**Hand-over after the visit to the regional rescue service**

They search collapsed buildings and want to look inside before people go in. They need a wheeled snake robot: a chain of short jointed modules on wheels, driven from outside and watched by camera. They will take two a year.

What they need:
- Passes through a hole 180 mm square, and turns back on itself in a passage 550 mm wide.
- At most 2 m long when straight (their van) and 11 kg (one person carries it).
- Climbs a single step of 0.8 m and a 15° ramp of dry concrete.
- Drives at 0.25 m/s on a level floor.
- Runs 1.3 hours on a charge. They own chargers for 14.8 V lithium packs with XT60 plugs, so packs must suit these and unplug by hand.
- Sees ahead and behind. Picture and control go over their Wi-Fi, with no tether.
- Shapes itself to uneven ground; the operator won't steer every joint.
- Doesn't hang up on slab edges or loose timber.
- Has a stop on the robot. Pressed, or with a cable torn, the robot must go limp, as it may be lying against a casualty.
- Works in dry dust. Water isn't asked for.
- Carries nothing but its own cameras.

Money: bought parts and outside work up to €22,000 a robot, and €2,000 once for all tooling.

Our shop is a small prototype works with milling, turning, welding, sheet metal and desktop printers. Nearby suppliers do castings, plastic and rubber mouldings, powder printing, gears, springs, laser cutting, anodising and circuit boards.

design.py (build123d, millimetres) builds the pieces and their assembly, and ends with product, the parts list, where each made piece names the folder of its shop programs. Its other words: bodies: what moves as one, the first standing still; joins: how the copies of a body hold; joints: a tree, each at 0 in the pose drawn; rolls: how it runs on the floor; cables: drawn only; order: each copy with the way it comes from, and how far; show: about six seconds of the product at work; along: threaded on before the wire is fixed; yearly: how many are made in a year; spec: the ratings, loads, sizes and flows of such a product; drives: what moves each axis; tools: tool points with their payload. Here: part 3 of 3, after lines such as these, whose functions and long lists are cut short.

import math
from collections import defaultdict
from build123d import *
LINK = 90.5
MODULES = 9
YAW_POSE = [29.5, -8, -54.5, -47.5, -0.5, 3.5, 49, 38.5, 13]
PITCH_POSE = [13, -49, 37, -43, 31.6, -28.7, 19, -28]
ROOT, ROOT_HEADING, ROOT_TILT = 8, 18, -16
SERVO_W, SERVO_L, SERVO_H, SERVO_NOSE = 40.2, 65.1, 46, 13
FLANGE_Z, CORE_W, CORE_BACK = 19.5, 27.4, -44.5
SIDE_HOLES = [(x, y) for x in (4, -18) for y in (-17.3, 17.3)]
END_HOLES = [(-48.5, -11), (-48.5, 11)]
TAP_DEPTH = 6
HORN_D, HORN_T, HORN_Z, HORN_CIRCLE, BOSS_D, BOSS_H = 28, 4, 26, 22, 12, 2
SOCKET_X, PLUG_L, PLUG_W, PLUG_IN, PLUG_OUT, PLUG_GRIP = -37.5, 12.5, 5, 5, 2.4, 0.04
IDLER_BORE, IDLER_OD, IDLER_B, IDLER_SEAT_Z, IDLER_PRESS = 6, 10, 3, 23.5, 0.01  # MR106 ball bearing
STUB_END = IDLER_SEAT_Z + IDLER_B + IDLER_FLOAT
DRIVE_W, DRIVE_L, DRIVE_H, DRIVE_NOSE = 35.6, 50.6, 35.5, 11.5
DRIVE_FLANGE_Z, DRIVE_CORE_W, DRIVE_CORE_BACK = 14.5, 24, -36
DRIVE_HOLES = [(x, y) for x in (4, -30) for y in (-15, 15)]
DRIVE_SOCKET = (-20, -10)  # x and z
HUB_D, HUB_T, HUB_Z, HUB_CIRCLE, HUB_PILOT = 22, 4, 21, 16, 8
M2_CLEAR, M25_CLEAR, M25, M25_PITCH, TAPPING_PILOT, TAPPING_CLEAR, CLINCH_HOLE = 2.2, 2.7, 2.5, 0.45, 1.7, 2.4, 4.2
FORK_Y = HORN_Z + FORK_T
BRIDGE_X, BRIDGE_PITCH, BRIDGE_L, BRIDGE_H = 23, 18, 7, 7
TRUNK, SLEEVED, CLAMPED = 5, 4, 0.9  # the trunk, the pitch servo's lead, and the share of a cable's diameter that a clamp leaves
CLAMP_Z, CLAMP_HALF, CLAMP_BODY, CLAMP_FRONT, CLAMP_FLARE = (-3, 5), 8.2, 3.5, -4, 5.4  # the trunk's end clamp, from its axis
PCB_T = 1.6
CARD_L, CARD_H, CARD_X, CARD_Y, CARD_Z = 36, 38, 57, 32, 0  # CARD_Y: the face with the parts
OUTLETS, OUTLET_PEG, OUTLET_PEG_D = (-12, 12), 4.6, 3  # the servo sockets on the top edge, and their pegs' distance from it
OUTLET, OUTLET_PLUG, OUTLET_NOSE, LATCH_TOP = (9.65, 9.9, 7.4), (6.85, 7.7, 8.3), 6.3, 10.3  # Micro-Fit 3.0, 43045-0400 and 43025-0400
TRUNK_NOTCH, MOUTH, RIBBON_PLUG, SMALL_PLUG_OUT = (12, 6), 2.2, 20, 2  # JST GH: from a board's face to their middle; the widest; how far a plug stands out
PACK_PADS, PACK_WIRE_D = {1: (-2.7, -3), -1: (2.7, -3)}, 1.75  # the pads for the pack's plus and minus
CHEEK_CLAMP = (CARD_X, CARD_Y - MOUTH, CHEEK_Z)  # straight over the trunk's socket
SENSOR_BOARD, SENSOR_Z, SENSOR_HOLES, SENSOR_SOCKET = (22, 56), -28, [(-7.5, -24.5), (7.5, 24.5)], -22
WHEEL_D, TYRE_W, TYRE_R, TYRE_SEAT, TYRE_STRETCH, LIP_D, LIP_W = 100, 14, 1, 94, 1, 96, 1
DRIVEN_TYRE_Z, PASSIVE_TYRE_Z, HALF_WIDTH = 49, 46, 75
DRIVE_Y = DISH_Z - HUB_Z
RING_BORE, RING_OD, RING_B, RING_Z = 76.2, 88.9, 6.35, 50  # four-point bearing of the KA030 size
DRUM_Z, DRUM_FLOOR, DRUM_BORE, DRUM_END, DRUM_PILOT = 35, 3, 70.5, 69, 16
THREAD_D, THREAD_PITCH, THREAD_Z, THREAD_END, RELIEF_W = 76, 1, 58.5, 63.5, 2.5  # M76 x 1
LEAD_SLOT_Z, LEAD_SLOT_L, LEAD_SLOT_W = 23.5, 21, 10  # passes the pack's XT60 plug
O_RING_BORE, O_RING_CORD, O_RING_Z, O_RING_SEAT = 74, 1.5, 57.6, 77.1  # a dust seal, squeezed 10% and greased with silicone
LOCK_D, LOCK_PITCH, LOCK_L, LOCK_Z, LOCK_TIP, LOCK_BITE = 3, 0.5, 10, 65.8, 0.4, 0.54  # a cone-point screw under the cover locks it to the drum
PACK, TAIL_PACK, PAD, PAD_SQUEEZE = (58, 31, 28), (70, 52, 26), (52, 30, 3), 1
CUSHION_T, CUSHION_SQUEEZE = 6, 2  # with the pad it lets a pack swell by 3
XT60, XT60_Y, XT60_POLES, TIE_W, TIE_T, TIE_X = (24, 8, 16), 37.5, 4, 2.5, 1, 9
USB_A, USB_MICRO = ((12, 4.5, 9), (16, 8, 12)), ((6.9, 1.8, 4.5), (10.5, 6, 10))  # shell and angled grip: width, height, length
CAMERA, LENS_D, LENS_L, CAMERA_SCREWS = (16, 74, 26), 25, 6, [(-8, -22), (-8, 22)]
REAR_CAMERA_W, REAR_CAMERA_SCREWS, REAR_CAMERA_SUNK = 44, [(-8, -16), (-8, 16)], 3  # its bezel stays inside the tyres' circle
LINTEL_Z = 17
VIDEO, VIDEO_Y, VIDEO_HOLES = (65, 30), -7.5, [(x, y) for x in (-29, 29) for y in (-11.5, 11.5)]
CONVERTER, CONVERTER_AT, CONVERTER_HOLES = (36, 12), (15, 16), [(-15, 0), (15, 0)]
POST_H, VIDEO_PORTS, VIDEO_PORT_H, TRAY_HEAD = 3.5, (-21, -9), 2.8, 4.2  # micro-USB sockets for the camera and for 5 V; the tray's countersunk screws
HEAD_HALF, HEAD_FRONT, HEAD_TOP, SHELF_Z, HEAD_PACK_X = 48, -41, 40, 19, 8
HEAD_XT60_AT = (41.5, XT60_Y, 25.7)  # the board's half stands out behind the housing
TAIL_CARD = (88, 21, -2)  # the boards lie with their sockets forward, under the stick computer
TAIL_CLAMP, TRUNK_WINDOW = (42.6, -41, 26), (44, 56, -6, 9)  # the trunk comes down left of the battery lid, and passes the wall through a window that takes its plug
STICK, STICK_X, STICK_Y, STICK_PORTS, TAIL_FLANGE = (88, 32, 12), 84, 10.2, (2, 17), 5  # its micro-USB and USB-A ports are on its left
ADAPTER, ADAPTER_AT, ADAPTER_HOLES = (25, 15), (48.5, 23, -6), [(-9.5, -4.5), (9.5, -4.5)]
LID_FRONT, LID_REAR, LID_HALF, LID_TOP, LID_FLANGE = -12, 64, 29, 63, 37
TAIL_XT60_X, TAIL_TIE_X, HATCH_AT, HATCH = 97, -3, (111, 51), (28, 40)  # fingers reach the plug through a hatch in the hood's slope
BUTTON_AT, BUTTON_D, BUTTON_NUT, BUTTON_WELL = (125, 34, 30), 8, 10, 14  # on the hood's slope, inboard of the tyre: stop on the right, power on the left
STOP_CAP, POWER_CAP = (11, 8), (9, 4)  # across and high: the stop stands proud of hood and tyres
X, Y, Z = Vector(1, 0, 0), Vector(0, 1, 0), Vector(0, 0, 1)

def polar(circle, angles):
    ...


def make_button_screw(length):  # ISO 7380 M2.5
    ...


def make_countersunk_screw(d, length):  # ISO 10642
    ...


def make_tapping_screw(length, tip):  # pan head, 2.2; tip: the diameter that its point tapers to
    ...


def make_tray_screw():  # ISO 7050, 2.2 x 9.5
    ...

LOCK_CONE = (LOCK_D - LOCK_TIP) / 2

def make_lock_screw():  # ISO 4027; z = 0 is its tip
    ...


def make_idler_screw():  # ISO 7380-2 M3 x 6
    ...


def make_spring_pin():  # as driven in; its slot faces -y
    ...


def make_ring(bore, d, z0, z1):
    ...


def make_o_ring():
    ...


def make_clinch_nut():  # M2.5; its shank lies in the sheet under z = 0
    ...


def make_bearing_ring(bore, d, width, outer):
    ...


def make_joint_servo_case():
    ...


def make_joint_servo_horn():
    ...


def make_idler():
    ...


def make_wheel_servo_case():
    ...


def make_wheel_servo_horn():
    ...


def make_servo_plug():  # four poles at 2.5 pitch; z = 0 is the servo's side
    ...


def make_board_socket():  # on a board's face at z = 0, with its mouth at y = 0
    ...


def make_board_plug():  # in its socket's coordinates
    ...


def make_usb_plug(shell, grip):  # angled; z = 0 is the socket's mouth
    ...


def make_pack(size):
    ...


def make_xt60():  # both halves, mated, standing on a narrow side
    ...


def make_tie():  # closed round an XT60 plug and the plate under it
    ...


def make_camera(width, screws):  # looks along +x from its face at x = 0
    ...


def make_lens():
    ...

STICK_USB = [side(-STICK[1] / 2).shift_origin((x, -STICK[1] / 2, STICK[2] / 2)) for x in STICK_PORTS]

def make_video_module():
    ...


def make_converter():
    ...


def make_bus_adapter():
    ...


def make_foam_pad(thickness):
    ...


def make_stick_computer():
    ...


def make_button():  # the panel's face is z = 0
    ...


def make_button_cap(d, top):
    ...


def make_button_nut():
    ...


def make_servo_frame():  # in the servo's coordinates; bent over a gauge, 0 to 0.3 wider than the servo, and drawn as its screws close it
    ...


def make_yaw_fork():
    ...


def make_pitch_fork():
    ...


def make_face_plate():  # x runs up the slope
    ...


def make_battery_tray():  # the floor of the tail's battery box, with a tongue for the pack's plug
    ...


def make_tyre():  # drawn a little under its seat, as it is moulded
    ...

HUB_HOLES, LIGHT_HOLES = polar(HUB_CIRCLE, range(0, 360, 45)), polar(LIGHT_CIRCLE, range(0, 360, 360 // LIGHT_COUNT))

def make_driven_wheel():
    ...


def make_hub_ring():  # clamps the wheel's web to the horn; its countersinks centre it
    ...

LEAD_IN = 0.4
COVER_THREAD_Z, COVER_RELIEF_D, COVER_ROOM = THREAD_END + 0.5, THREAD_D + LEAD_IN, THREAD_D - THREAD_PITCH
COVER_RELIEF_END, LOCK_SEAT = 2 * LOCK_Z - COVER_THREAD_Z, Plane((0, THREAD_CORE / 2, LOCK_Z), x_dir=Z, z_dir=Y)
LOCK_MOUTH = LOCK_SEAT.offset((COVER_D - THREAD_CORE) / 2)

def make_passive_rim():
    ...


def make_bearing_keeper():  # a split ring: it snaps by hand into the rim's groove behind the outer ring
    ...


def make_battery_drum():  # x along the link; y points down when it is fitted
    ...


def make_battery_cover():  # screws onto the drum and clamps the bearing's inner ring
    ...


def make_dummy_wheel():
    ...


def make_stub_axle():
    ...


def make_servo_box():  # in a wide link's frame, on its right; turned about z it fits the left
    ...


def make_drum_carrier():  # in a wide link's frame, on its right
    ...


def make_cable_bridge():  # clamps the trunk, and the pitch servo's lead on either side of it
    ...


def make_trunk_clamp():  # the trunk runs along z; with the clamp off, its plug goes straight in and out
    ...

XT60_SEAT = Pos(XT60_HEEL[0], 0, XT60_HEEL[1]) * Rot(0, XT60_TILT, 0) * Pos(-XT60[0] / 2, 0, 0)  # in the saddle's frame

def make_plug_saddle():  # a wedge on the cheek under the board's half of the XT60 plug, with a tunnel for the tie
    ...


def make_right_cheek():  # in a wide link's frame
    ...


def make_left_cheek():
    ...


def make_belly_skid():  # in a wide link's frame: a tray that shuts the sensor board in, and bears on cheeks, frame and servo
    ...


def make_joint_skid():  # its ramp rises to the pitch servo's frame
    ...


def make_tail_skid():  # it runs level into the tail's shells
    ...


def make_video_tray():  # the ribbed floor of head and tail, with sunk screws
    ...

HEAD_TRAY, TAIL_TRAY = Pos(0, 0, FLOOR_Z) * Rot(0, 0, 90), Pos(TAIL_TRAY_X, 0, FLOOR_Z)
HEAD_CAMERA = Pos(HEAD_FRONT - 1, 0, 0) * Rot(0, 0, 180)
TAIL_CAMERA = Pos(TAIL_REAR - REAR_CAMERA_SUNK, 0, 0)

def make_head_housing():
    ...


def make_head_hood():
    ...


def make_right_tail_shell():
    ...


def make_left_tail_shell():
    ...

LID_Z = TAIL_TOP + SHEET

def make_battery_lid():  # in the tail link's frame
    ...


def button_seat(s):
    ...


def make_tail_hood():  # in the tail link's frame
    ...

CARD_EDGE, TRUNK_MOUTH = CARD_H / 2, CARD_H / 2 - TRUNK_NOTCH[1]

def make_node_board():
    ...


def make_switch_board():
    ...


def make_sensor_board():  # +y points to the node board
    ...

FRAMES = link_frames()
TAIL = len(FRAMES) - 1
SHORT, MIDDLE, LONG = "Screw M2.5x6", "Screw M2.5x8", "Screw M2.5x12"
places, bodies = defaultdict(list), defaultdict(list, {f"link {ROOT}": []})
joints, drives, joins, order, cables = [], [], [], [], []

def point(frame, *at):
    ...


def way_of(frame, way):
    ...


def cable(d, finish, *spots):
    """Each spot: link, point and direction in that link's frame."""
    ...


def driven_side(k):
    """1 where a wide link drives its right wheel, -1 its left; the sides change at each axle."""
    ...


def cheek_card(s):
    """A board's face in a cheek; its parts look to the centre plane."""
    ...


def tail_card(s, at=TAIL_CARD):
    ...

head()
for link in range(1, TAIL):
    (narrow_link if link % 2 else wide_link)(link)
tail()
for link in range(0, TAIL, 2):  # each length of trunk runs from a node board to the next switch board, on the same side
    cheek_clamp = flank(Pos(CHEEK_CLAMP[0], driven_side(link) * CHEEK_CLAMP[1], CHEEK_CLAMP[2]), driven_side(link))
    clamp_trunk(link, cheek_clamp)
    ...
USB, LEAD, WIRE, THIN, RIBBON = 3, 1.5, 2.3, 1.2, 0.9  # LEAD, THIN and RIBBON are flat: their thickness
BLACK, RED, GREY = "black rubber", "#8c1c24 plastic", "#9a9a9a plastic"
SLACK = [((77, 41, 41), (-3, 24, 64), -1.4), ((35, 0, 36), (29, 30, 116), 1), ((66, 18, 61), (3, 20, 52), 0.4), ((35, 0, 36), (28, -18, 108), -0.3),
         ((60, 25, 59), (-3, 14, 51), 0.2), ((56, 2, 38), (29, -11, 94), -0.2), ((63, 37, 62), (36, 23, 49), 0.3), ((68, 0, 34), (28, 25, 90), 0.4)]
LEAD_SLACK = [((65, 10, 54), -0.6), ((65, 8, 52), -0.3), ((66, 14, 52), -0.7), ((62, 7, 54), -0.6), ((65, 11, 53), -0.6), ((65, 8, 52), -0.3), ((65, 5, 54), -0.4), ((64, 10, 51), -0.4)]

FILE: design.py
# The loop over the last yaw joint is 160 long between its clamps; the way round the battery lid at full yaw is 135
TAIL_SLACK = [(TAIL - 1, (61.5, -28.5, 73), (0.7, 0.2, 1)), (TAIL, (11, -30, 82), (1, -0.4, -0.5))]
POLES = ((RED, XT60[2] / 2 + XT60_POLES, 1), (BLACK, XT60[2] / 2 - XT60_POLES, -1))  # colour, height in the plug, sign
# From the XT60 plug down through the cheek's roof to the board, 2.5 clear of the tail's battery tray at full yaw; y is outboard
PACK_WAYS = {1: [((68, 36.5, 24.2), (0.9, -0.6, -1)), ((62, 38.3, 6.4), (-1.1, 0, -1))], -1: [((66.2, 34.7, 25.7), (0.7, -0.2, -1)), ((64.5, 35.1, 13.7), (-0.6, 0, -1))]}
# Where the leads meet a board, in its own coordinates
OUTLET_ENDS = [(x, CARD_EDGE + OUTLET_PLUG[1], OUTLET[2] / 2) for x in OUTLETS]
TRUNK_END, RIBBON_END = (0, TRUNK_MOUTH, MOUTH), (0, -CARD_EDGE - SMALL_PLUG_OUT, MOUTH)
PANEL_END, SENSOR_END = (OUTLETS[0], CARD_EDGE, MOUTH), (0, -CARD_EDGE - SMALL_PLUG_OUT, -PCB_T - 1.5)
CAMERA_END = (VIDEO_PORTS[0] - USB_MICRO[1][0] / 2, VIDEO_Y + VIDEO[1] / 2 + 6, POST_H + PCB_T + VIDEO_PORT_H / 2)  # on the video tray


def on(frame, at, way):
    """A point and a direction of a piece, in its link's frame."""
    return tuple(point(frame, *at)), tuple(way_of(frame, way))


def lead(k, d, finish, *spots):
    cable(d, finish, *[(k, *spot) for spot in spots])

def wire_module(k):
    """The leads inside a wide link or the head, and the trunk to the next module."""
    s = driven_side(k)
    node, switch, plug_y, under = cheek_card(s), cheek_card(-s), SERVO_W / 2 + PLUG_OUT, -SERVO_H / 2 - 1
    front, rear = sorted(on(switch, end, Y)[0] for end in OUTLET_ENDS)
    outlet, way = (front, -1) if k + 1 == TAIL else (rear, 1)  # the tail's battery tray sweeps over the last link's rear sockets, so they stay empty
    lead(k, LEAD, RED, ((LINK + SOCKET_X, -s * (plug_y - 0.5), PLUG_W / 2), Z), ((CARD_X, -s * 23, front[2]), Z),
         ((CARD_X + 6 * way, -s * 25.5, front[2] + 6.5), (way, -0.4 * s, 0)), (outlet, -Z))
    lead(k, RIBBON, GREY, on(switch, RIBBON_END, -Y), ((CARD_X, -s * 26.8, under), s * Y), ((CARD_X, s * 26.8, under), s * Y), on(node, RIBBON_END, Y))
    lead(k, RIBBON, BLACK, on(node, SENSOR_END, -Y), ((CARD_X, s * 30.5, under - 1.6), -s * Y), ((CARD_X + 6, s * 10, under - 1.6), -s * Y), ((CARD_X - 6, -s * 4, under - 1.6), -s * Y),
         ((CARD_X, s * (SENSOR_SOCKET + 4), SENSOR_Z + 1.5), -s * Y))
    if k:
        socket = on(node, OUTLET_ENDS[1], -Y)
        bow = [((35, s * 37, 30), X), ((CARD_X + 4, s * 36, 35), (1, -0.3 * s, 0))] if socket[0][0] > CARD_X else [((38, s * 32, 33), (1, -0.5 * s, 0))]
        lead(k, LEAD, RED, ((DRIVE_W / 2 + PLUG_OUT, s * (DRIVE_Y + DRIVE_SOCKET[1]), -DRIVE_SOCKET[0]), X), *bow, socket)
    plug = Pos(0, -s * XT60_Y, 0) * XT60_SEAT if k else Pos(*HEAD_XT60_AT)
    for finish, z, pole in POLES:
        to_plug, from_plug = (on(plug, (way * XT60[0] / 2, 0, z), X) for way in (-1, 1))
        pad = on(switch, (*PACK_PADS[pole], -PCB_T), (0, -0.6, 1))
        if k:
            lead(k, WIRE, finish, ((-2 * pole, -s * 56, PACK[1] / 2), Z), ((-2 * pole, -s * 48, LEAD_SLOT_Z), s * Y), ((-2 * pole, -s * DRUM_Z, LEAD_SLOT_Z), s * Y),
                 ((2 - 2 * pole, -s * 28, 32), (0.5, 0, 1)), ((16, -s * 35, 47 + 3 * pole), (1, -0.3 * s, 0.1)), to_plug)
        else:
            lead(k, WIRE, finish, ((HEAD_PACK_X - PACK[1] / 2, 19, SHELF_Z + z), -X), ((-17, 28, SHELF_Z + z), Y), ((-7, XT60_Y, SHELF_Z + z + 1), X), to_plug)
        lead(k, WIRE, finish, from_plug, *[[(x, -s * y, height) for x, y, height in spot] for spot in PACK_WAYS[pole]], pad)
    trunk_y, clamp_top = CHEEK_CLAMP[1], CHEEK_CLAMP[2] + CLAMP_Z[1]
    leaving = [(k, *on(node, TRUNK_END, Y)), (k, (CARD_X, s * trunk_y, clamp_top), Z)]
    if k + 1 == TAIL:
        cable(TRUNK, BLACK, *leaving, *TAIL_SLACK, *[(TAIL, (*TAIL_CLAMP[:2], TAIL_CLAMP[2] + z), -Z) for z in CLAMP_Z[::-1]],
              (TAIL, (49, -28, 3), (0.7, 1, -0.4)), (TAIL, *on(tail_card(s), TRUNK_END, -Y)))
    else:
        bend, crest, slope = SLACK[k // 2]
        cable(TRUNK, BLACK, *leaving, (k, (CARD_X + 21, s * 11, 48 + 4 * bows(k, s)), (1, -0.7 * s, -0.3)), *clamped(k + 1, 0, TRUNK),
              (k + 1, (bend[0], s * bend[1], bend[2]), (1, 0, 1)), (k + 2, (crest[0], s * crest[1], crest[2]), (1, s * slope, 0)),
              (k + 2, (CARD_X, s * trunk_y, clamp_top), -Z), (k + 2, *on(cheek_card(s), TRUNK_END, -Y)))
        beside, level = -s * (TRUNK + SLEEVED) / 2, FORK_Y + CLAMPED * SLEEVED / 2
        crest, slope = LEAD_SLACK[k // 2]
        cable(SLEEVED, BLACK, (k, front, Z), (k, (crest[0], -s * crest[1], crest[2]), (1, -s * slope, 0)), *clamped(k + 1, beside, SLEEVED),
              (k + 1, (LINK + SOCKET_X - 12, beside, level + 3), X), (k + 1, (LINK + SOCKET_X, beside / 2, plug_y), -Z))


def bows(k, s):
    """A cable bows up as the yaw joint turns toward its side."""
    return s * math.sin(math.radians(YAW_POSE[k // 2]))


def clamped(k, y, d):
    return [(k, (BRIDGE_X + way * BRIDGE_L / 2, y, FORK_Y + CLAMPED * d / 2), (1, 0, 0.2 * way)) for way in (-1, 1)]


def wire_tray(k, tray):
    """5 V from the converter to the video module's plug. Gives the converter's input."""
    (x, y), top = CONVERTER_AT, POST_H + PCB_T
    lead(k, THIN, RED, on(tray, (x - 10, y - 3, top), Z), on(tray, (x - 18, y - 3, top + 10), -X), on(tray, (VIDEO_PORTS[1], y - 3, CAMERA_END[2] + USB_MICRO[1][1] / 2), -Z))
    return on(tray, (x + 11, y - 3, top), -Z)


def wire_head():
    """From the switch board's free trunk socket through the converter to the video module and the camera."""
    lead(0, THIN, RED, on(cheek_card(1), TRUNK_END, Y), ((CARD_X, CARD_Y - MOUTH, 25), Z), ((50, 31.8, 31), -X), ((36, 31, 30), -X), ((27.5, 29.5, SHELF_Z + 2), -Z),
         ((20, 28, 0), (-1, 0, -0.6)), wire_tray(0, HEAD_TRAY))
    lead(0, USB, BLACK, ((HEAD_FRONT - 1 + CAMERA[0], 0, 0), X), ((-12.5, -12.5, 4.5), (0, -1, 0.2)), ((-13, -38.5, -12.5), -Z), on(HEAD_TRAY, CAMERA_END, X))


def wire_tail():
    tray, stick, node, switch, adapter = TAIL_TRAY, Pos(STICK_X, STICK_Y, LINTEL_Z), tail_card(1), tail_card(-1), tail_card(1, ADAPTER_AT)
    plug, (card_x, card_y, card_z) = Pos(TAIL_XT60_X, 0, LID_Z), TAIL_CARD
    for finish, z, pole in POLES:
        pad = on(switch, (*PACK_PADS[pole], 0), -Z)
        lead(TAIL, WIRE, finish, (((LID_FRONT + LID_REAR + TAIL_PACK[0]) / 2, 0, LID_Z + z), X), on(plug, (-XT60[0] / 2, 0, z), X))
        lead(TAIL, WIRE, finish, on(plug, (XT60[0] / 2, 0, z), X), ((115, -11 - 1.5 * pole, 35 + 3 * pole), (-0.1, -0.6, -1)), ((112, -14 - 1.5 * pole, 18), (-0.4, 0.3, -1)),
             ((100, -9 - 1.5 * pole, pad[0][2] + 4), (-1, 0, -0.5)), pad)
    for s, board, end in ((1, node, OUTLET_ENDS[1]), (-1, switch, OUTLET_ENDS[0])):
        lead(TAIL, LEAD, RED, ((LINK - DRIVE_W / 2 - PLUG_OUT, s * (DRIVE_Y + DRIVE_SOCKET[1]), -DRIVE_SOCKET[0]), -X), ((64, s * 34, 20.5 - s), (-0.3, -s, -0.15 * s)),
             ((58, s * 20.5, 11.4), (0.3, -s, -0.8)), on(board, end, -Y))
    turn = card_x + CARD_EDGE + SMALL_PLUG_OUT + 3
    lead(TAIL, RIBBON, GREY, on(switch, RIBBON_END, -Y), ((turn, MOUTH + 3 - card_y, card_z), Y), ((turn, card_y - MOUTH - 3, card_z), Y), on(node, RIBBON_END, Y))
    # the node board's free trunk socket serves adapter and converter
    lead(TAIL, THIN, BLACK, on(node, TRUNK_END, Y), ((62, 15.5, -1.5), (-1, -0.3, 0.1)), ((50, 12.5, 0.5), -X), on(adapter, (6.5, 4.5, 4.5), -Z))
    lead(TAIL, THIN, RED, on(node, TRUNK_END, Y), ((66, 13, card_z - 1), -Y), ((74, 7, -6), (1, 0, -0.3)), ((96, 10, -14), (1, 0.2, -0.2)), wire_tray(TAIL, tray))
    lead(TAIL, USB, BLACK, on(TAIL_CAMERA, (-CAMERA[0] / 2, 0, -CAMERA[2] / 2), -Z), ((113, 0, -22.5), -X),
         ((52, -6.5, -20.5), (-1, 0.1, -0.3)), ((42.6, 3.5, -22.7), Y), on(tray, CAMERA_END, X))
    power, data = (on(stick * Location(port), (0, -grip[1] / 2, grip[2] - 5), Y) for port, (shell, grip) in zip(STICK_USB, (USB_MICRO, USB_A)))
    lead(TAIL, THIN, RED, on(tray, (CONVERTER_AT[0] - 7, CONVERTER_AT[1] - 3, POST_H + PCB_T), Z), ((86, 0, -2), (0, -0.7, 1)), power)
    lead(TAIL, 2, BLACK, on(adapter, (-6, 4.5, 2), Z), ((54, 4, -3), (1, -0.3, 0.5)), ((91, -4, 10), (1, -0.3, 0)), data)
    # one four-core lead from the node board to both buttons
    harness = [on(node, PANEL_END, Y), ((63, 12.5, -12.5), -Y), ((70, 3, -5), (1, -0.3, 0.7)), ((105, -3, 13), (1, -0.4, 0)), ((113, -8.5, 22), Z)]
    lead(TAIL, THIN, BLACK, *harness, ((116, -2, 31), Y), ((114.5, 25, 33), Y), ((114, 31.5, 27), -Z), on(button_seat(1), (-3, -1.5, -13), X))
    lead(TAIL, THIN, BLACK, *harness, ((118.5, -16, 33), -Y), ((114.5, -26, 33), -Y), ((114, -31.5, 27), -Z), on(button_seat(-1), (-3, 1.5, -13), X))


for link in range(0, TAIL, 2):
    wire_module(link)
wire_head()
wire_tail()


def copies(piece, shape):
    return [at * shape for at in places[piece]]


if __name__ == "__main__":
    assembly = Compound(children=[
        *copies("Servo frame", make_servo_frame()),  # Servo frame
        *copies("Yaw fork", make_yaw_fork()),  # Yaw fork
        *copies("Pitch fork", make_pitch_fork()),  # Pitch fork
        *copies("Face plate", make_face_plate()),  # Face plate
        *copies("Battery tray", make_battery_tray()),  # Battery tray
        *copies("Driven wheel", make_driven_wheel()),  # Driven wheel
        *copies("Hub ring", make_hub_ring()),  # Hub ring
        *copies("Passive rim", make_passive_rim()),  # Passive rim
        *copies("Bearing keeper", make_bearing_keeper()),  # Bearing keeper
        *copies("Battery drum", make_battery_drum()),  # Battery drum
        *copies("Battery cover", make_battery_cover()),  # Battery cover
        *copies("Dummy wheel", make_dummy_wheel()),  # Dummy wheel
        *copies("Stub axle", make_stub_axle()),  # Stub axle
        *copies("Tyre", make_tyre()),  # Tyre
        *copies("Right cheek", make_right_cheek()),  # Right cheek
        *copies("Left cheek", make_left_cheek()),  # Left cheek
        *copies("Servo box", make_servo_box()),  # Servo box
        *copies("Drum carrier", make_drum_carrier()),  # Drum carrier
        *copies("Cable bridge", make_cable_bridge()),  # Cable bridge
        *copies("Trunk clamp", make_trunk_clamp()),  # Trunk clamp
        *copies("Belly skid", make_belly_skid()),  # Belly skid
        *copies("Joint skid", make_joint_skid()),  # Joint skid
        *copies("Tail skid", make_tail_skid()),  # Tail skid
        *copies("Plug saddle", make_plug_saddle()),  # Plug saddle
        *copies("Video tray", make_video_tray()),  # Video tray
        *copies("Head housing", make_head_housing()),  # Head housing
        *copies("Head hood", make_head_hood()),  # Head hood
        *copies("Right tail shell", make_right_tail_shell()),  # Right tail shell
        *copies("Left tail shell", make_left_tail_shell()),  # Left tail shell
        *copies("Battery lid", make_battery_lid()),  # Battery lid
        *copies("Tail hood", make_tail_hood()),  # Tail hood
        *copies("Switch board", make_switch_board()),  # Switch board
        *copies("Node board", make_node_board()),  # Node board
        *copies("Sensor board", make_sensor_board()),  # Sensor board
        *copies("Joint servo case", make_joint_servo_case()),  # Joint servo case
        *copies("Joint servo horn", make_joint_servo_horn()),  # Joint servo horn
        *copies("Idler", make_idler()),  # Idler
        *copies("Idler bearing inner ring", make_bearing_ring(IDLER_BORE, IDLER_OD, IDLER_B, outer=False)),  # Idler bearing inner ring
        *copies("Idler bearing outer ring", make_bearing_ring(IDLER_BORE, IDLER_OD, IDLER_B, outer=True)),  # Idler bearing outer ring
        *copies("Idler screw", make_idler_screw()),  # Idler screw
        *copies("Wheel servo case", make_wheel_servo_case()),  # Wheel servo case
        *copies("Wheel servo horn", make_wheel_servo_horn()),  # Wheel servo horn
        *copies("Servo plug", make_servo_plug()),  # Servo plug
        *copies("Board socket", make_board_socket()),  # Board socket
        *copies("Board plug", make_board_plug()),  # Board plug
        *copies("USB-A plug", make_usb_plug(*USB_A)),  # USB-A plug
        *copies("Micro-USB plug", make_usb_plug(*USB_MICRO)),  # Micro-USB plug
        *copies("Wheel bearing inner ring", make_bearing_ring(RING_BORE, RING_OD, RING_B, outer=False)),  # Wheel bearing inner ring
        *copies("Wheel bearing outer ring", make_bearing_ring(RING_BORE, RING_OD, RING_B, outer=True)),  # Wheel bearing outer ring
        *copies("Battery pack", make_pack(PACK)),  # Battery pack
        *copies("Tail battery pack", make_pack(TAIL_PACK)),  # Tail battery pack
        *copies("Foam pad", make_foam_pad(PAD[2])),  # Foam pad
        *copies("Foam cushion", make_foam_pad(CUSHION_T)),  # Foam cushion
        *copies("XT60 plug", make_xt60()),  # XT60 plug
        *copies("Cable tie", make_tie()),  # Cable tie
        *copies("Camera", make_camera(CAMERA[1], CAMERA_SCREWS)),  # Camera
        *copies("Camera lens", make_lens()),  # Camera lens
        *copies("Rear camera", make_camera(REAR_CAMERA_W, REAR_CAMERA_SCREWS)),  # Rear camera
        *copies("Rear camera lens", make_lens()),  # Rear camera lens
        *copies("Video module", make_video_module()),  # Video module
        *copies("Converter", make_converter()),  # Converter
        *copies("Bus adapter", make_bus_adapter()),  # Bus adapter
        *copies("Stick computer", make_stick_computer()),  # Stick computer
        *copies("Stop button", make_button()),  # Stop button
        *copies("Stop button cap", make_button_cap(*STOP_CAP)),  # Stop button cap
        *copies("Power button", make_button()),  # Power button
        *copies("Power button cap", make_button_cap(*POWER_CAP)),  # Power button cap
        *copies("Button nut", make_button_nut()),  # Button nut
        *copies("Screw M2.5x6", make_button_screw(6)),  # Screw M2.5x6
        *copies("Screw M2.5x8", make_button_screw(8)),  # Screw M2.5x8
        *copies("Screw M2.5x12", make_button_screw(12)),  # Screw M2.5x12
        *copies("Hub screw", make_countersunk_screw(2, 8)),  # Hub screw
        *copies("Drum screw", make_countersunk_screw(M25, 12)),  # Drum screw
        *copies("Axle screw", make_countersunk_screw(4, 16)),  # Axle screw
        *copies("Tapping screw", make_tapping_screw(6.5, tip=0.4)),  # Tapping screw
        *copies("Board screw", make_tapping_screw(5, tip=2)),  # Board screw
        *copies("Tray screw", make_tray_screw()),  # Tray screw
        *copies("Lock screw", make_lock_screw()),  # Lock screw
        *copies("Spring pin", make_spring_pin()),  # Spring pin
        *copies("O-ring", make_o_ring()),  # O-ring
        *copies("Clinch nut", make_clinch_nut()),  # Clinch nut
        *copies("Insert M2.5", make_ring(M25, M25 + 1, -4, 0)),  # Insert M2.5
        *copies("Insert M4", make_ring(4, 5, -8, 0)),  # Insert M4
    ])


def made(folder, material, finish, **more):
    return {"folder": folder, "material": material, "finish": finish, **more}


def bought(name, material, finish, grams, **more):
    return {"bought": name, "material": material, "finish": finish, "grams": grams, **more}


def tapped(d, pitch, spots, z0, z1, male=False):
    return [{"male": male, "d": d, "pitch": pitch, "from": [x, y, z0], "to": [x, y, z1]} for x, y in spots]


STRIDES, STRIDE_TIME, STRIDE_RUN, REARING, TYRE_SINK = 40, 0.15, 24, [150, 135], 0.15
WAVE, WAVE_MODULES, WAVE_START = 34, 6, 1


def clearance(n, axle):
    """How far the lower tyre of axle n is off the floor."""
    lean = way_of(axle, Y)[2]
    passive = 0 < n < MODULES and lean * driven_side(2 * n) > 0
    shoulder = (PASSIVE_TYRE_Z if passive else DRIVEN_TYRE_Z) + TYRE_W - TYRE_R
    return axle.position.Z - abs(lean) * shoulder - math.sqrt(1 - lean ** 2) * (WHEEL_D / 2 - TYRE_R) - TYRE_R


def settle(yaws, heights):
    pitches, step = list(PITCH_POSE), Pos(LINK, 0, 0)
    modules, root = [step * Rot(0, 0, yaw) * step for yaw in yaws], ROOT // 2
    for way, frame, axles in ((-1, FRAMES[ROOT], range(root, 0, -1)), (1, FRAMES[ROOT] * modules[root], range(root + 1, MODULES))):
        for n in axles:
            module = modules[n] if way > 0 else modules[n - 1].inverse()
            low, high = -85, 85
            while high - low > 0.005:
                pitch = (low + high) / 2
                reached = frame * Rot(0, way * pitch, 0) * module
                low, high = (pitch, high) if clearance(n + way, reached) > heights[n + way] else (low, pitch)
            pitches[n - 1], frame = pitch, reached
    return pitches


def stride(i):
    def eased(start, end):
        return (1 - math.cos(math.pi * min(max((i / STRIDES - start) / (end - start), 0), 1))) / 2

    run, root = i * STRIDE_RUN, ROOT // 2
    down, up = eased(0, 0.3), eased(0.7, 1)
    wave = [WAVE * math.sin(2 * math.pi * (n + WAVE_START - run / (2 * LINK)) / WAVE_MODULES) for n in range(MODULES)]
    yaws = [pose + (angle - pose) * down for angle, pose in zip(wave, YAW_POSE)]
    yaws[root + 1] += (yaws[root] - yaws[root + 1]) * down
    axles = [*FRAMES[::2], FRAMES[TAIL] * Pos(LINK, 0, 0)]
    heights = [round(clearance(n, axle)) * (1 - down) + lift * up - TYRE_SINK for n, (axle, lift) in enumerate(zip(axles, REARING + [0] * MODULES))]
    move = {f"{kind} {n}": round(angle - pose, 2) for kind, angles, poses in (("yaw", yaws, YAW_POSE), ("pitch", settle(yaws, heights), PITCH_POSE))
            for n, (angle, pose) in enumerate(zip(angles, poses), 1)}
    return {"move": {**move, **{j["name"]: round(math.degrees(2 * run / WHEEL_D)) for j in joints if "wheel" in j["name"]}}, "seconds": STRIDE_TIME, "steady": True}


JOINT_SERVO = "smart servo actuator, MX-106 size, RS-485, 14.8 V, 225:1, 10 N m stall, 12-bit absolute encoder"
WHEEL_SERVO = "smart servo actuator, MX-28 size, RS-485, 14.8 V, 193:1, 3.1 N m stall, endless rotation"
IDLER_BEARING, WHEEL_BEARING = "ball bearing MR106ZZ, 6 x 10 x 3", "thin section bearing 76.2 x 88.9 x 6.35, four-point, sealed, 6 kN"
CAMERA_UNIT, REAR_CAMERA_UNIT = "wide-angle USB camera, 5 V 1 W", "compact wide-angle USB camera, 5 V 1 W"
STOP_UNIT, POWER_UNIT = "latching push button 8 mm, raised, 1 NC, 30 V 1 A", "latching push button 8 mm, flat, 1 NO, 30 V 1 A"
BUTTON_THREAD = tapped(BUTTON_D, 0.75, [(0, 0)], 0, -8, male=True)
LOCK_THREAD = {"male": False, "d": LOCK_D, "pitch": LOCK_PITCH, "from": list(LOCK_MOUTH.origin), "to": list(LOCK_SEAT.offset(1).origin)}
HORN_THREADS = tapped(M25, M25_PITCH, polar(HORN_CIRCLE, range(0, 360, 45)), HORN_Z, HORN_Z - HORN_T)
BLACK_SHEET, BLACK_PRINT, BLACK_ACETAL = ("aluminium 5052-H32", "#131416 anodised"), ("PA12", "#1b1c1f plastic"), ("acetal (POM)", "#0e0f11 plastic")
BLACK_ABS = ("ABS", "#0e0f11 plastic")  # the wheels: a tyre can be bonded to it, and it is a quarter lighter than acetal

product = {
    "name": "Wheeled snake robot",
    "yearly": 2,
    "pieces": {
        "Servo frame": made("servo_frame", *BLACK_SHEET),
        "Yaw fork": made("yaw_fork", *BLACK_SHEET),
        "Pitch fork": made("pitch_fork", *BLACK_SHEET),
        "Face plate": made("face_plate", *BLACK_SHEET),
        "Battery tray": made("battery_tray", *BLACK_SHEET),
        "Driven wheel": made("driven_wheel", *BLACK_ABS),
        "Hub ring": made("hub_ring", *BLACK_SHEET),
        "Passive rim": made("passive_rim", *BLACK_ABS),
        "Bearing keeper": made("bearing_keeper", *BLACK_ACETAL),
        "Battery drum": made("battery_drum", *BLACK_ABS, threads=tapped(THREAD_D, THREAD_PITCH, [(0, 0)], THREAD_Z, THREAD_END, male=True)),
        "Battery cover": made("battery_cover", *BLACK_ABS, threads=[*tapped(THREAD_D, THREAD_PITCH, [(0, 0)], THREAD_Z + LEAD_IN, COVER_THREAD_Z), LOCK_THREAD]),
        "Dummy wheel": made("dummy_wheel", *BLACK_ACETAL),
        "Stub axle": made("stub_axle", "stainless steel 303", "stainless steel"),
        "Tyre": made("tyre", "rubber NR", "black rubber"),
        "Right cheek": made("right_cheek", *BLACK_PRINT),
        "Left cheek": made("left_cheek", *BLACK_PRINT),
        "Servo box": made("servo_box", *BLACK_PRINT),
        "Drum carrier": made("drum_carrier", *BLACK_PRINT),
        "Cable bridge": made("cable_bridge", *BLACK_PRINT),
        "Trunk clamp": made("trunk_clamp", *BLACK_PRINT),
        "Belly skid": made("belly_skid", *BLACK_PRINT),
        "Joint skid": made("joint_skid", *BLACK_PRINT),
        "Tail skid": made("tail_skid", *BLACK_PRINT),
        "Plug saddle": made("plug_saddle", *BLACK_PRINT),
        "Video tray": made("video_tray", *BLACK_PRINT),
        "Head housing": made("head_housing", *BLACK_PRINT),
        "Head hood": made("head_hood", *BLACK_PRINT),
        "Right tail shell": made("right_tail_shell", *BLACK_PRINT),
        "Left tail shell": made("left_tail_shell", *BLACK_PRINT),
        "Battery lid": made("battery_lid", *BLACK_PRINT),
        "Tail hood": made("tail_hood", *BLACK_PRINT),
        "Switch board": made("switch_board", "FR4", "black"),
        "Node board": made("node_board", "FR4", "black"),
        "Sensor board": made("sensor_board", "FR4", "black"),
        "Joint servo case": bought(JOINT_SERVO, "glass-filled nylon and aluminium", "#1c1d20 plastic", 141, threads=[
            *tapped(M25, M25_PITCH, SIDE_HOLES + END_HOLES, FLANGE_Z, FLANGE_Z - TAP_DEPTH), *tapped(M25, M25_PITCH, SIDE_HOLES + END_HOLES, -FLANGE_Z, TAP_DEPTH - FLANGE_Z),
            *tapped(3, 0.5, [(0, 0)], -STUB_END, 8 - STUB_END)]),
        "Joint servo horn": bought(JOINT_SERVO, "aluminium", "aluminium", 12, threads=HORN_THREADS),
        "Idler": bought("idler disc for an MX-106 size servo", "aluminium", "aluminium", 5.5, threads=HORN_THREADS),
        "Idler bearing inner ring": bought(IDLER_BEARING, "bearing steel", "ground steel", 0.3),
        "Idler bearing outer ring": bought(IDLER_BEARING, "bearing steel", "ground steel", 0.5),
        "Idler screw": bought("flanged button screw M3 x 6, ISO 7380-2", "stainless steel", "stainless steel", 0.6, threads=tapped(3, 0.5, [(0, 0)], 0, -6, male=True)),
        "Wheel servo case": bought(WHEEL_SERVO, "glass-filled nylon and aluminium", "#1c1d20 plastic", 71, threads=tapped(M25, M25_PITCH, DRIVE_HOLES, -DRIVE_FLANGE_Z, TAP_DEPTH - DRIVE_FLANGE_Z)),
        "Wheel servo horn": bought(WHEEL_SERVO, "aluminium", "aluminium", 6, threads=tapped(2, 0.4, HUB_HOLES, HUB_Z, HUB_Z - HUB_T)),
        "Servo plug": bought("keyed crimp plug, 4 poles at 2.5 mm", "nylon", "white plastic", 0.5),
        "Board socket": bought("Micro-Fit 3.0 right-angle header 43045-0400, 4 poles, 8.5 A", "nylon", "black plastic", 1),
        "Board plug": bought("Micro-Fit 3.0 keyed latching plug 43025-0400, 4 poles, 8.5 A", "nylon", "#c9ccd0 plastic", 0.9),
        "USB-A plug": bought("USB-A plug, angled, moulded on its lead, 2 A", "pvc", "black plastic", 4),
        "Micro-USB plug": bought("micro-B USB plug, angled, moulded on its lead, 2 A", "pvc", "black plastic", 1.5),
        "Wheel bearing inner ring": bought(WHEEL_BEARING, "bearing steel", "ground steel", 30),
        "Wheel bearing outer ring": bought(WHEEL_BEARING, "bearing steel", "ground steel", 34),
        "Battery pack": bought("lithium polymer battery 4S 14.8 V 850 mAh 30C, 58 x 31 x 28, with keyed XT60 lead, protection board and thermistor", "lithium polymer", "#b3202c plastic", 100),
        "Tail battery pack": bought("lithium polymer battery 4S 14.8 V 1800 mAh 30C, with keyed XT60 lead, protection board and thermistor", "lithium polymer", "#b3202c plastic", 195),
        "Foam pad": bought("self-adhesive foam tape 30 x 3, 52 long", "foam", "black foam", 0.7),
        "Foam cushion": bought("self-adhesive foam tape 30 x 6, 52 long, faced with polyester film", "foam", "black foam", 1.4),
        "XT60 plug": bought("XT60 plug and socket, 30 A", "nylon", "#d9a520 plastic", 7),
        "Cable tie": bought("cable tie 2.5 x 100, nylon, 80 N", "pa66", "black plastic", 0.3, flexible=True),
        "Camera": bought(CAMERA_UNIT, "ABS", "#101113 plastic", 34, threads=tapped(M25, M25_PITCH, CAMERA_SCREWS, CAMERA[2] / 2, CAMERA[2] / 2 - TAP_DEPTH)),
        "Camera lens": bought(CAMERA_UNIT, "glass", "#0a0c14 plastic", 2),
        "Rear camera": bought(REAR_CAMERA_UNIT, "ABS", "#101113 plastic", 22, threads=tapped(M25, M25_PITCH, REAR_CAMERA_SCREWS, CAMERA[2] / 2, CAMERA[2] / 2 - TAP_DEPTH)),
        "Rear camera lens": bought(REAR_CAMERA_UNIT, "glass", "#0a0c14 plastic", 2),
        "Video module": bought("single-board computer 65 x 30 with Wi-Fi, 5 V 1.5 W", "FR4", "green", 10),
        "Converter": bought("step-down converter module, 14.8 V to 5 V 4 A, fused", "FR4", "green", 5),
        "Bus adapter": bought("USB to RS-485 adapter module 25 x 15 with a fixed USB lead, 5 V 0.3 W", "FR4", "green", 3),
        "Stick computer": bought("stick computer with Wi-Fi and fan, 5 V 6 W", "ABS", "#2b2d31 plastic", 55),
        "Stop button": bought(STOP_UNIT, "nickel-plated brass", "chrome", 4, threads=BUTTON_THREAD),
        "Stop button cap": bought(STOP_UNIT, "ABS", "#2f7fc0 plastic", 0.5),
        "Power button": bought(POWER_UNIT, "nickel-plated brass", "chrome", 4, threads=BUTTON_THREAD),
        "Power button cap": bought(POWER_UNIT, "ABS", "black plastic", 0.2),
        "Button nut": bought("panel nut M8 x 0.75", "nickel-plated brass", "chrome", 0.6, threads=tapped(BUTTON_D, 0.75, [(0, 0)], 0, 2)),
        SHORT: {"bought": "ISO7380 M2.5x6", "finish": "stainless steel"},
        MIDDLE: {"bought": "ISO7380 M2.5x8", "finish": "stainless steel"},
        LONG: {"bought": "ISO7380 M2.5x12", "finish": "stainless steel"},
        "Hub screw": {"bought": "ISO10642 M2x8", "finish": "stainless steel"},  # with a nylon patch on the thread, tightened to 0.2 N m
        "Drum screw": {"bought": "ISO10642 M2.5x12"},  # with a nylon patch on the thread
        "Axle screw": {"bought": "ISO10642 M4x16"},
        "Tapping screw": {"bought": "TAPPING 2.2x6.5"},
        "Board screw": bought("thread-forming screw for plastics 2.2 x 5, pan head, blunt end", "steel", "zinc steel", 0.2, threads=tapped(2.2, -0.8, [(0, 0)], 0, -5, male=True)),
        "Tray screw": bought("countersunk tapping screw 2.2 x 9.5, ISO 7050", "steel", "zinc steel", 0.25, threads=tapped(2.2, -0.8, [(0, 0)], -1, -9.5, male=True)),
        "Lock screw": bought("set screw M3 x 10 with cone point, ISO 4027", "steel", "blackened steel", 0.4, threads=tapped(LOCK_D, LOCK_PITCH, [(0, 0)], LOCK_L, LOCK_CONE, male=True)),
        "Spring pin": bought("slotted spring pin ISO 8752 3 x 6, heavy duty, 6.32 kN", "spring steel", "oiled spring steel", 0.2, flexible=True),
        "O-ring": {"bought": f"ORING {O_RING_BORE}x{O_RING_CORD}", "material": "rubber NBR"},
        "Clinch nut": {"bought": "CLINCH M2.5"},
        "Insert M2.5": {"bought": "INSERT M2.5x4"},
        "Insert M4": {"bought": "INSERT M4x8"},
    },
    "bodies": dict(bodies),
    "joins": joins,  # hub, drum and lock screws go in dry, as thread locker cracks ABS; the other machine screws take medium locker, which is not listed
    "joints": sorted(joints, key=lambda j: (not j["moves"].startswith("link"), abs(int(j["on"].split()[1]) - ROOT))),
    "drives": drives,  # a joint lifts two modules with 4 N m for the seconds that a step takes; longer stretches lie on the ground or stand nearly upright
    "tools": [{"on": "Head housing-1", "at": point(FRAMES[0] * HEAD_CAMERA, LENS_L, 0, 0), "payload_kg": 0}],  # it carries only its cameras
    "cables": cables,
    "order": order,
    "show": [stride(i) for i in range(1, STRIDES + 1)],
    "rolls": {"along": [-math.cos(math.radians(ROOT_HEADING)), -math.sin(math.radians(ROOT_HEADING)), 0], "driven_by": f"wheel {ROOT // 2}",
              "wheels": [[f"wheel {ROOT // 2}", f"Tyre-{ROOT - 1}"], [f"passive wheel {ROOT // 2}", f"Tyre-{ROOT}"]]},
    "spec": {"grams": 9200, "volts": 14.8, "run_hours": 1.3},
}
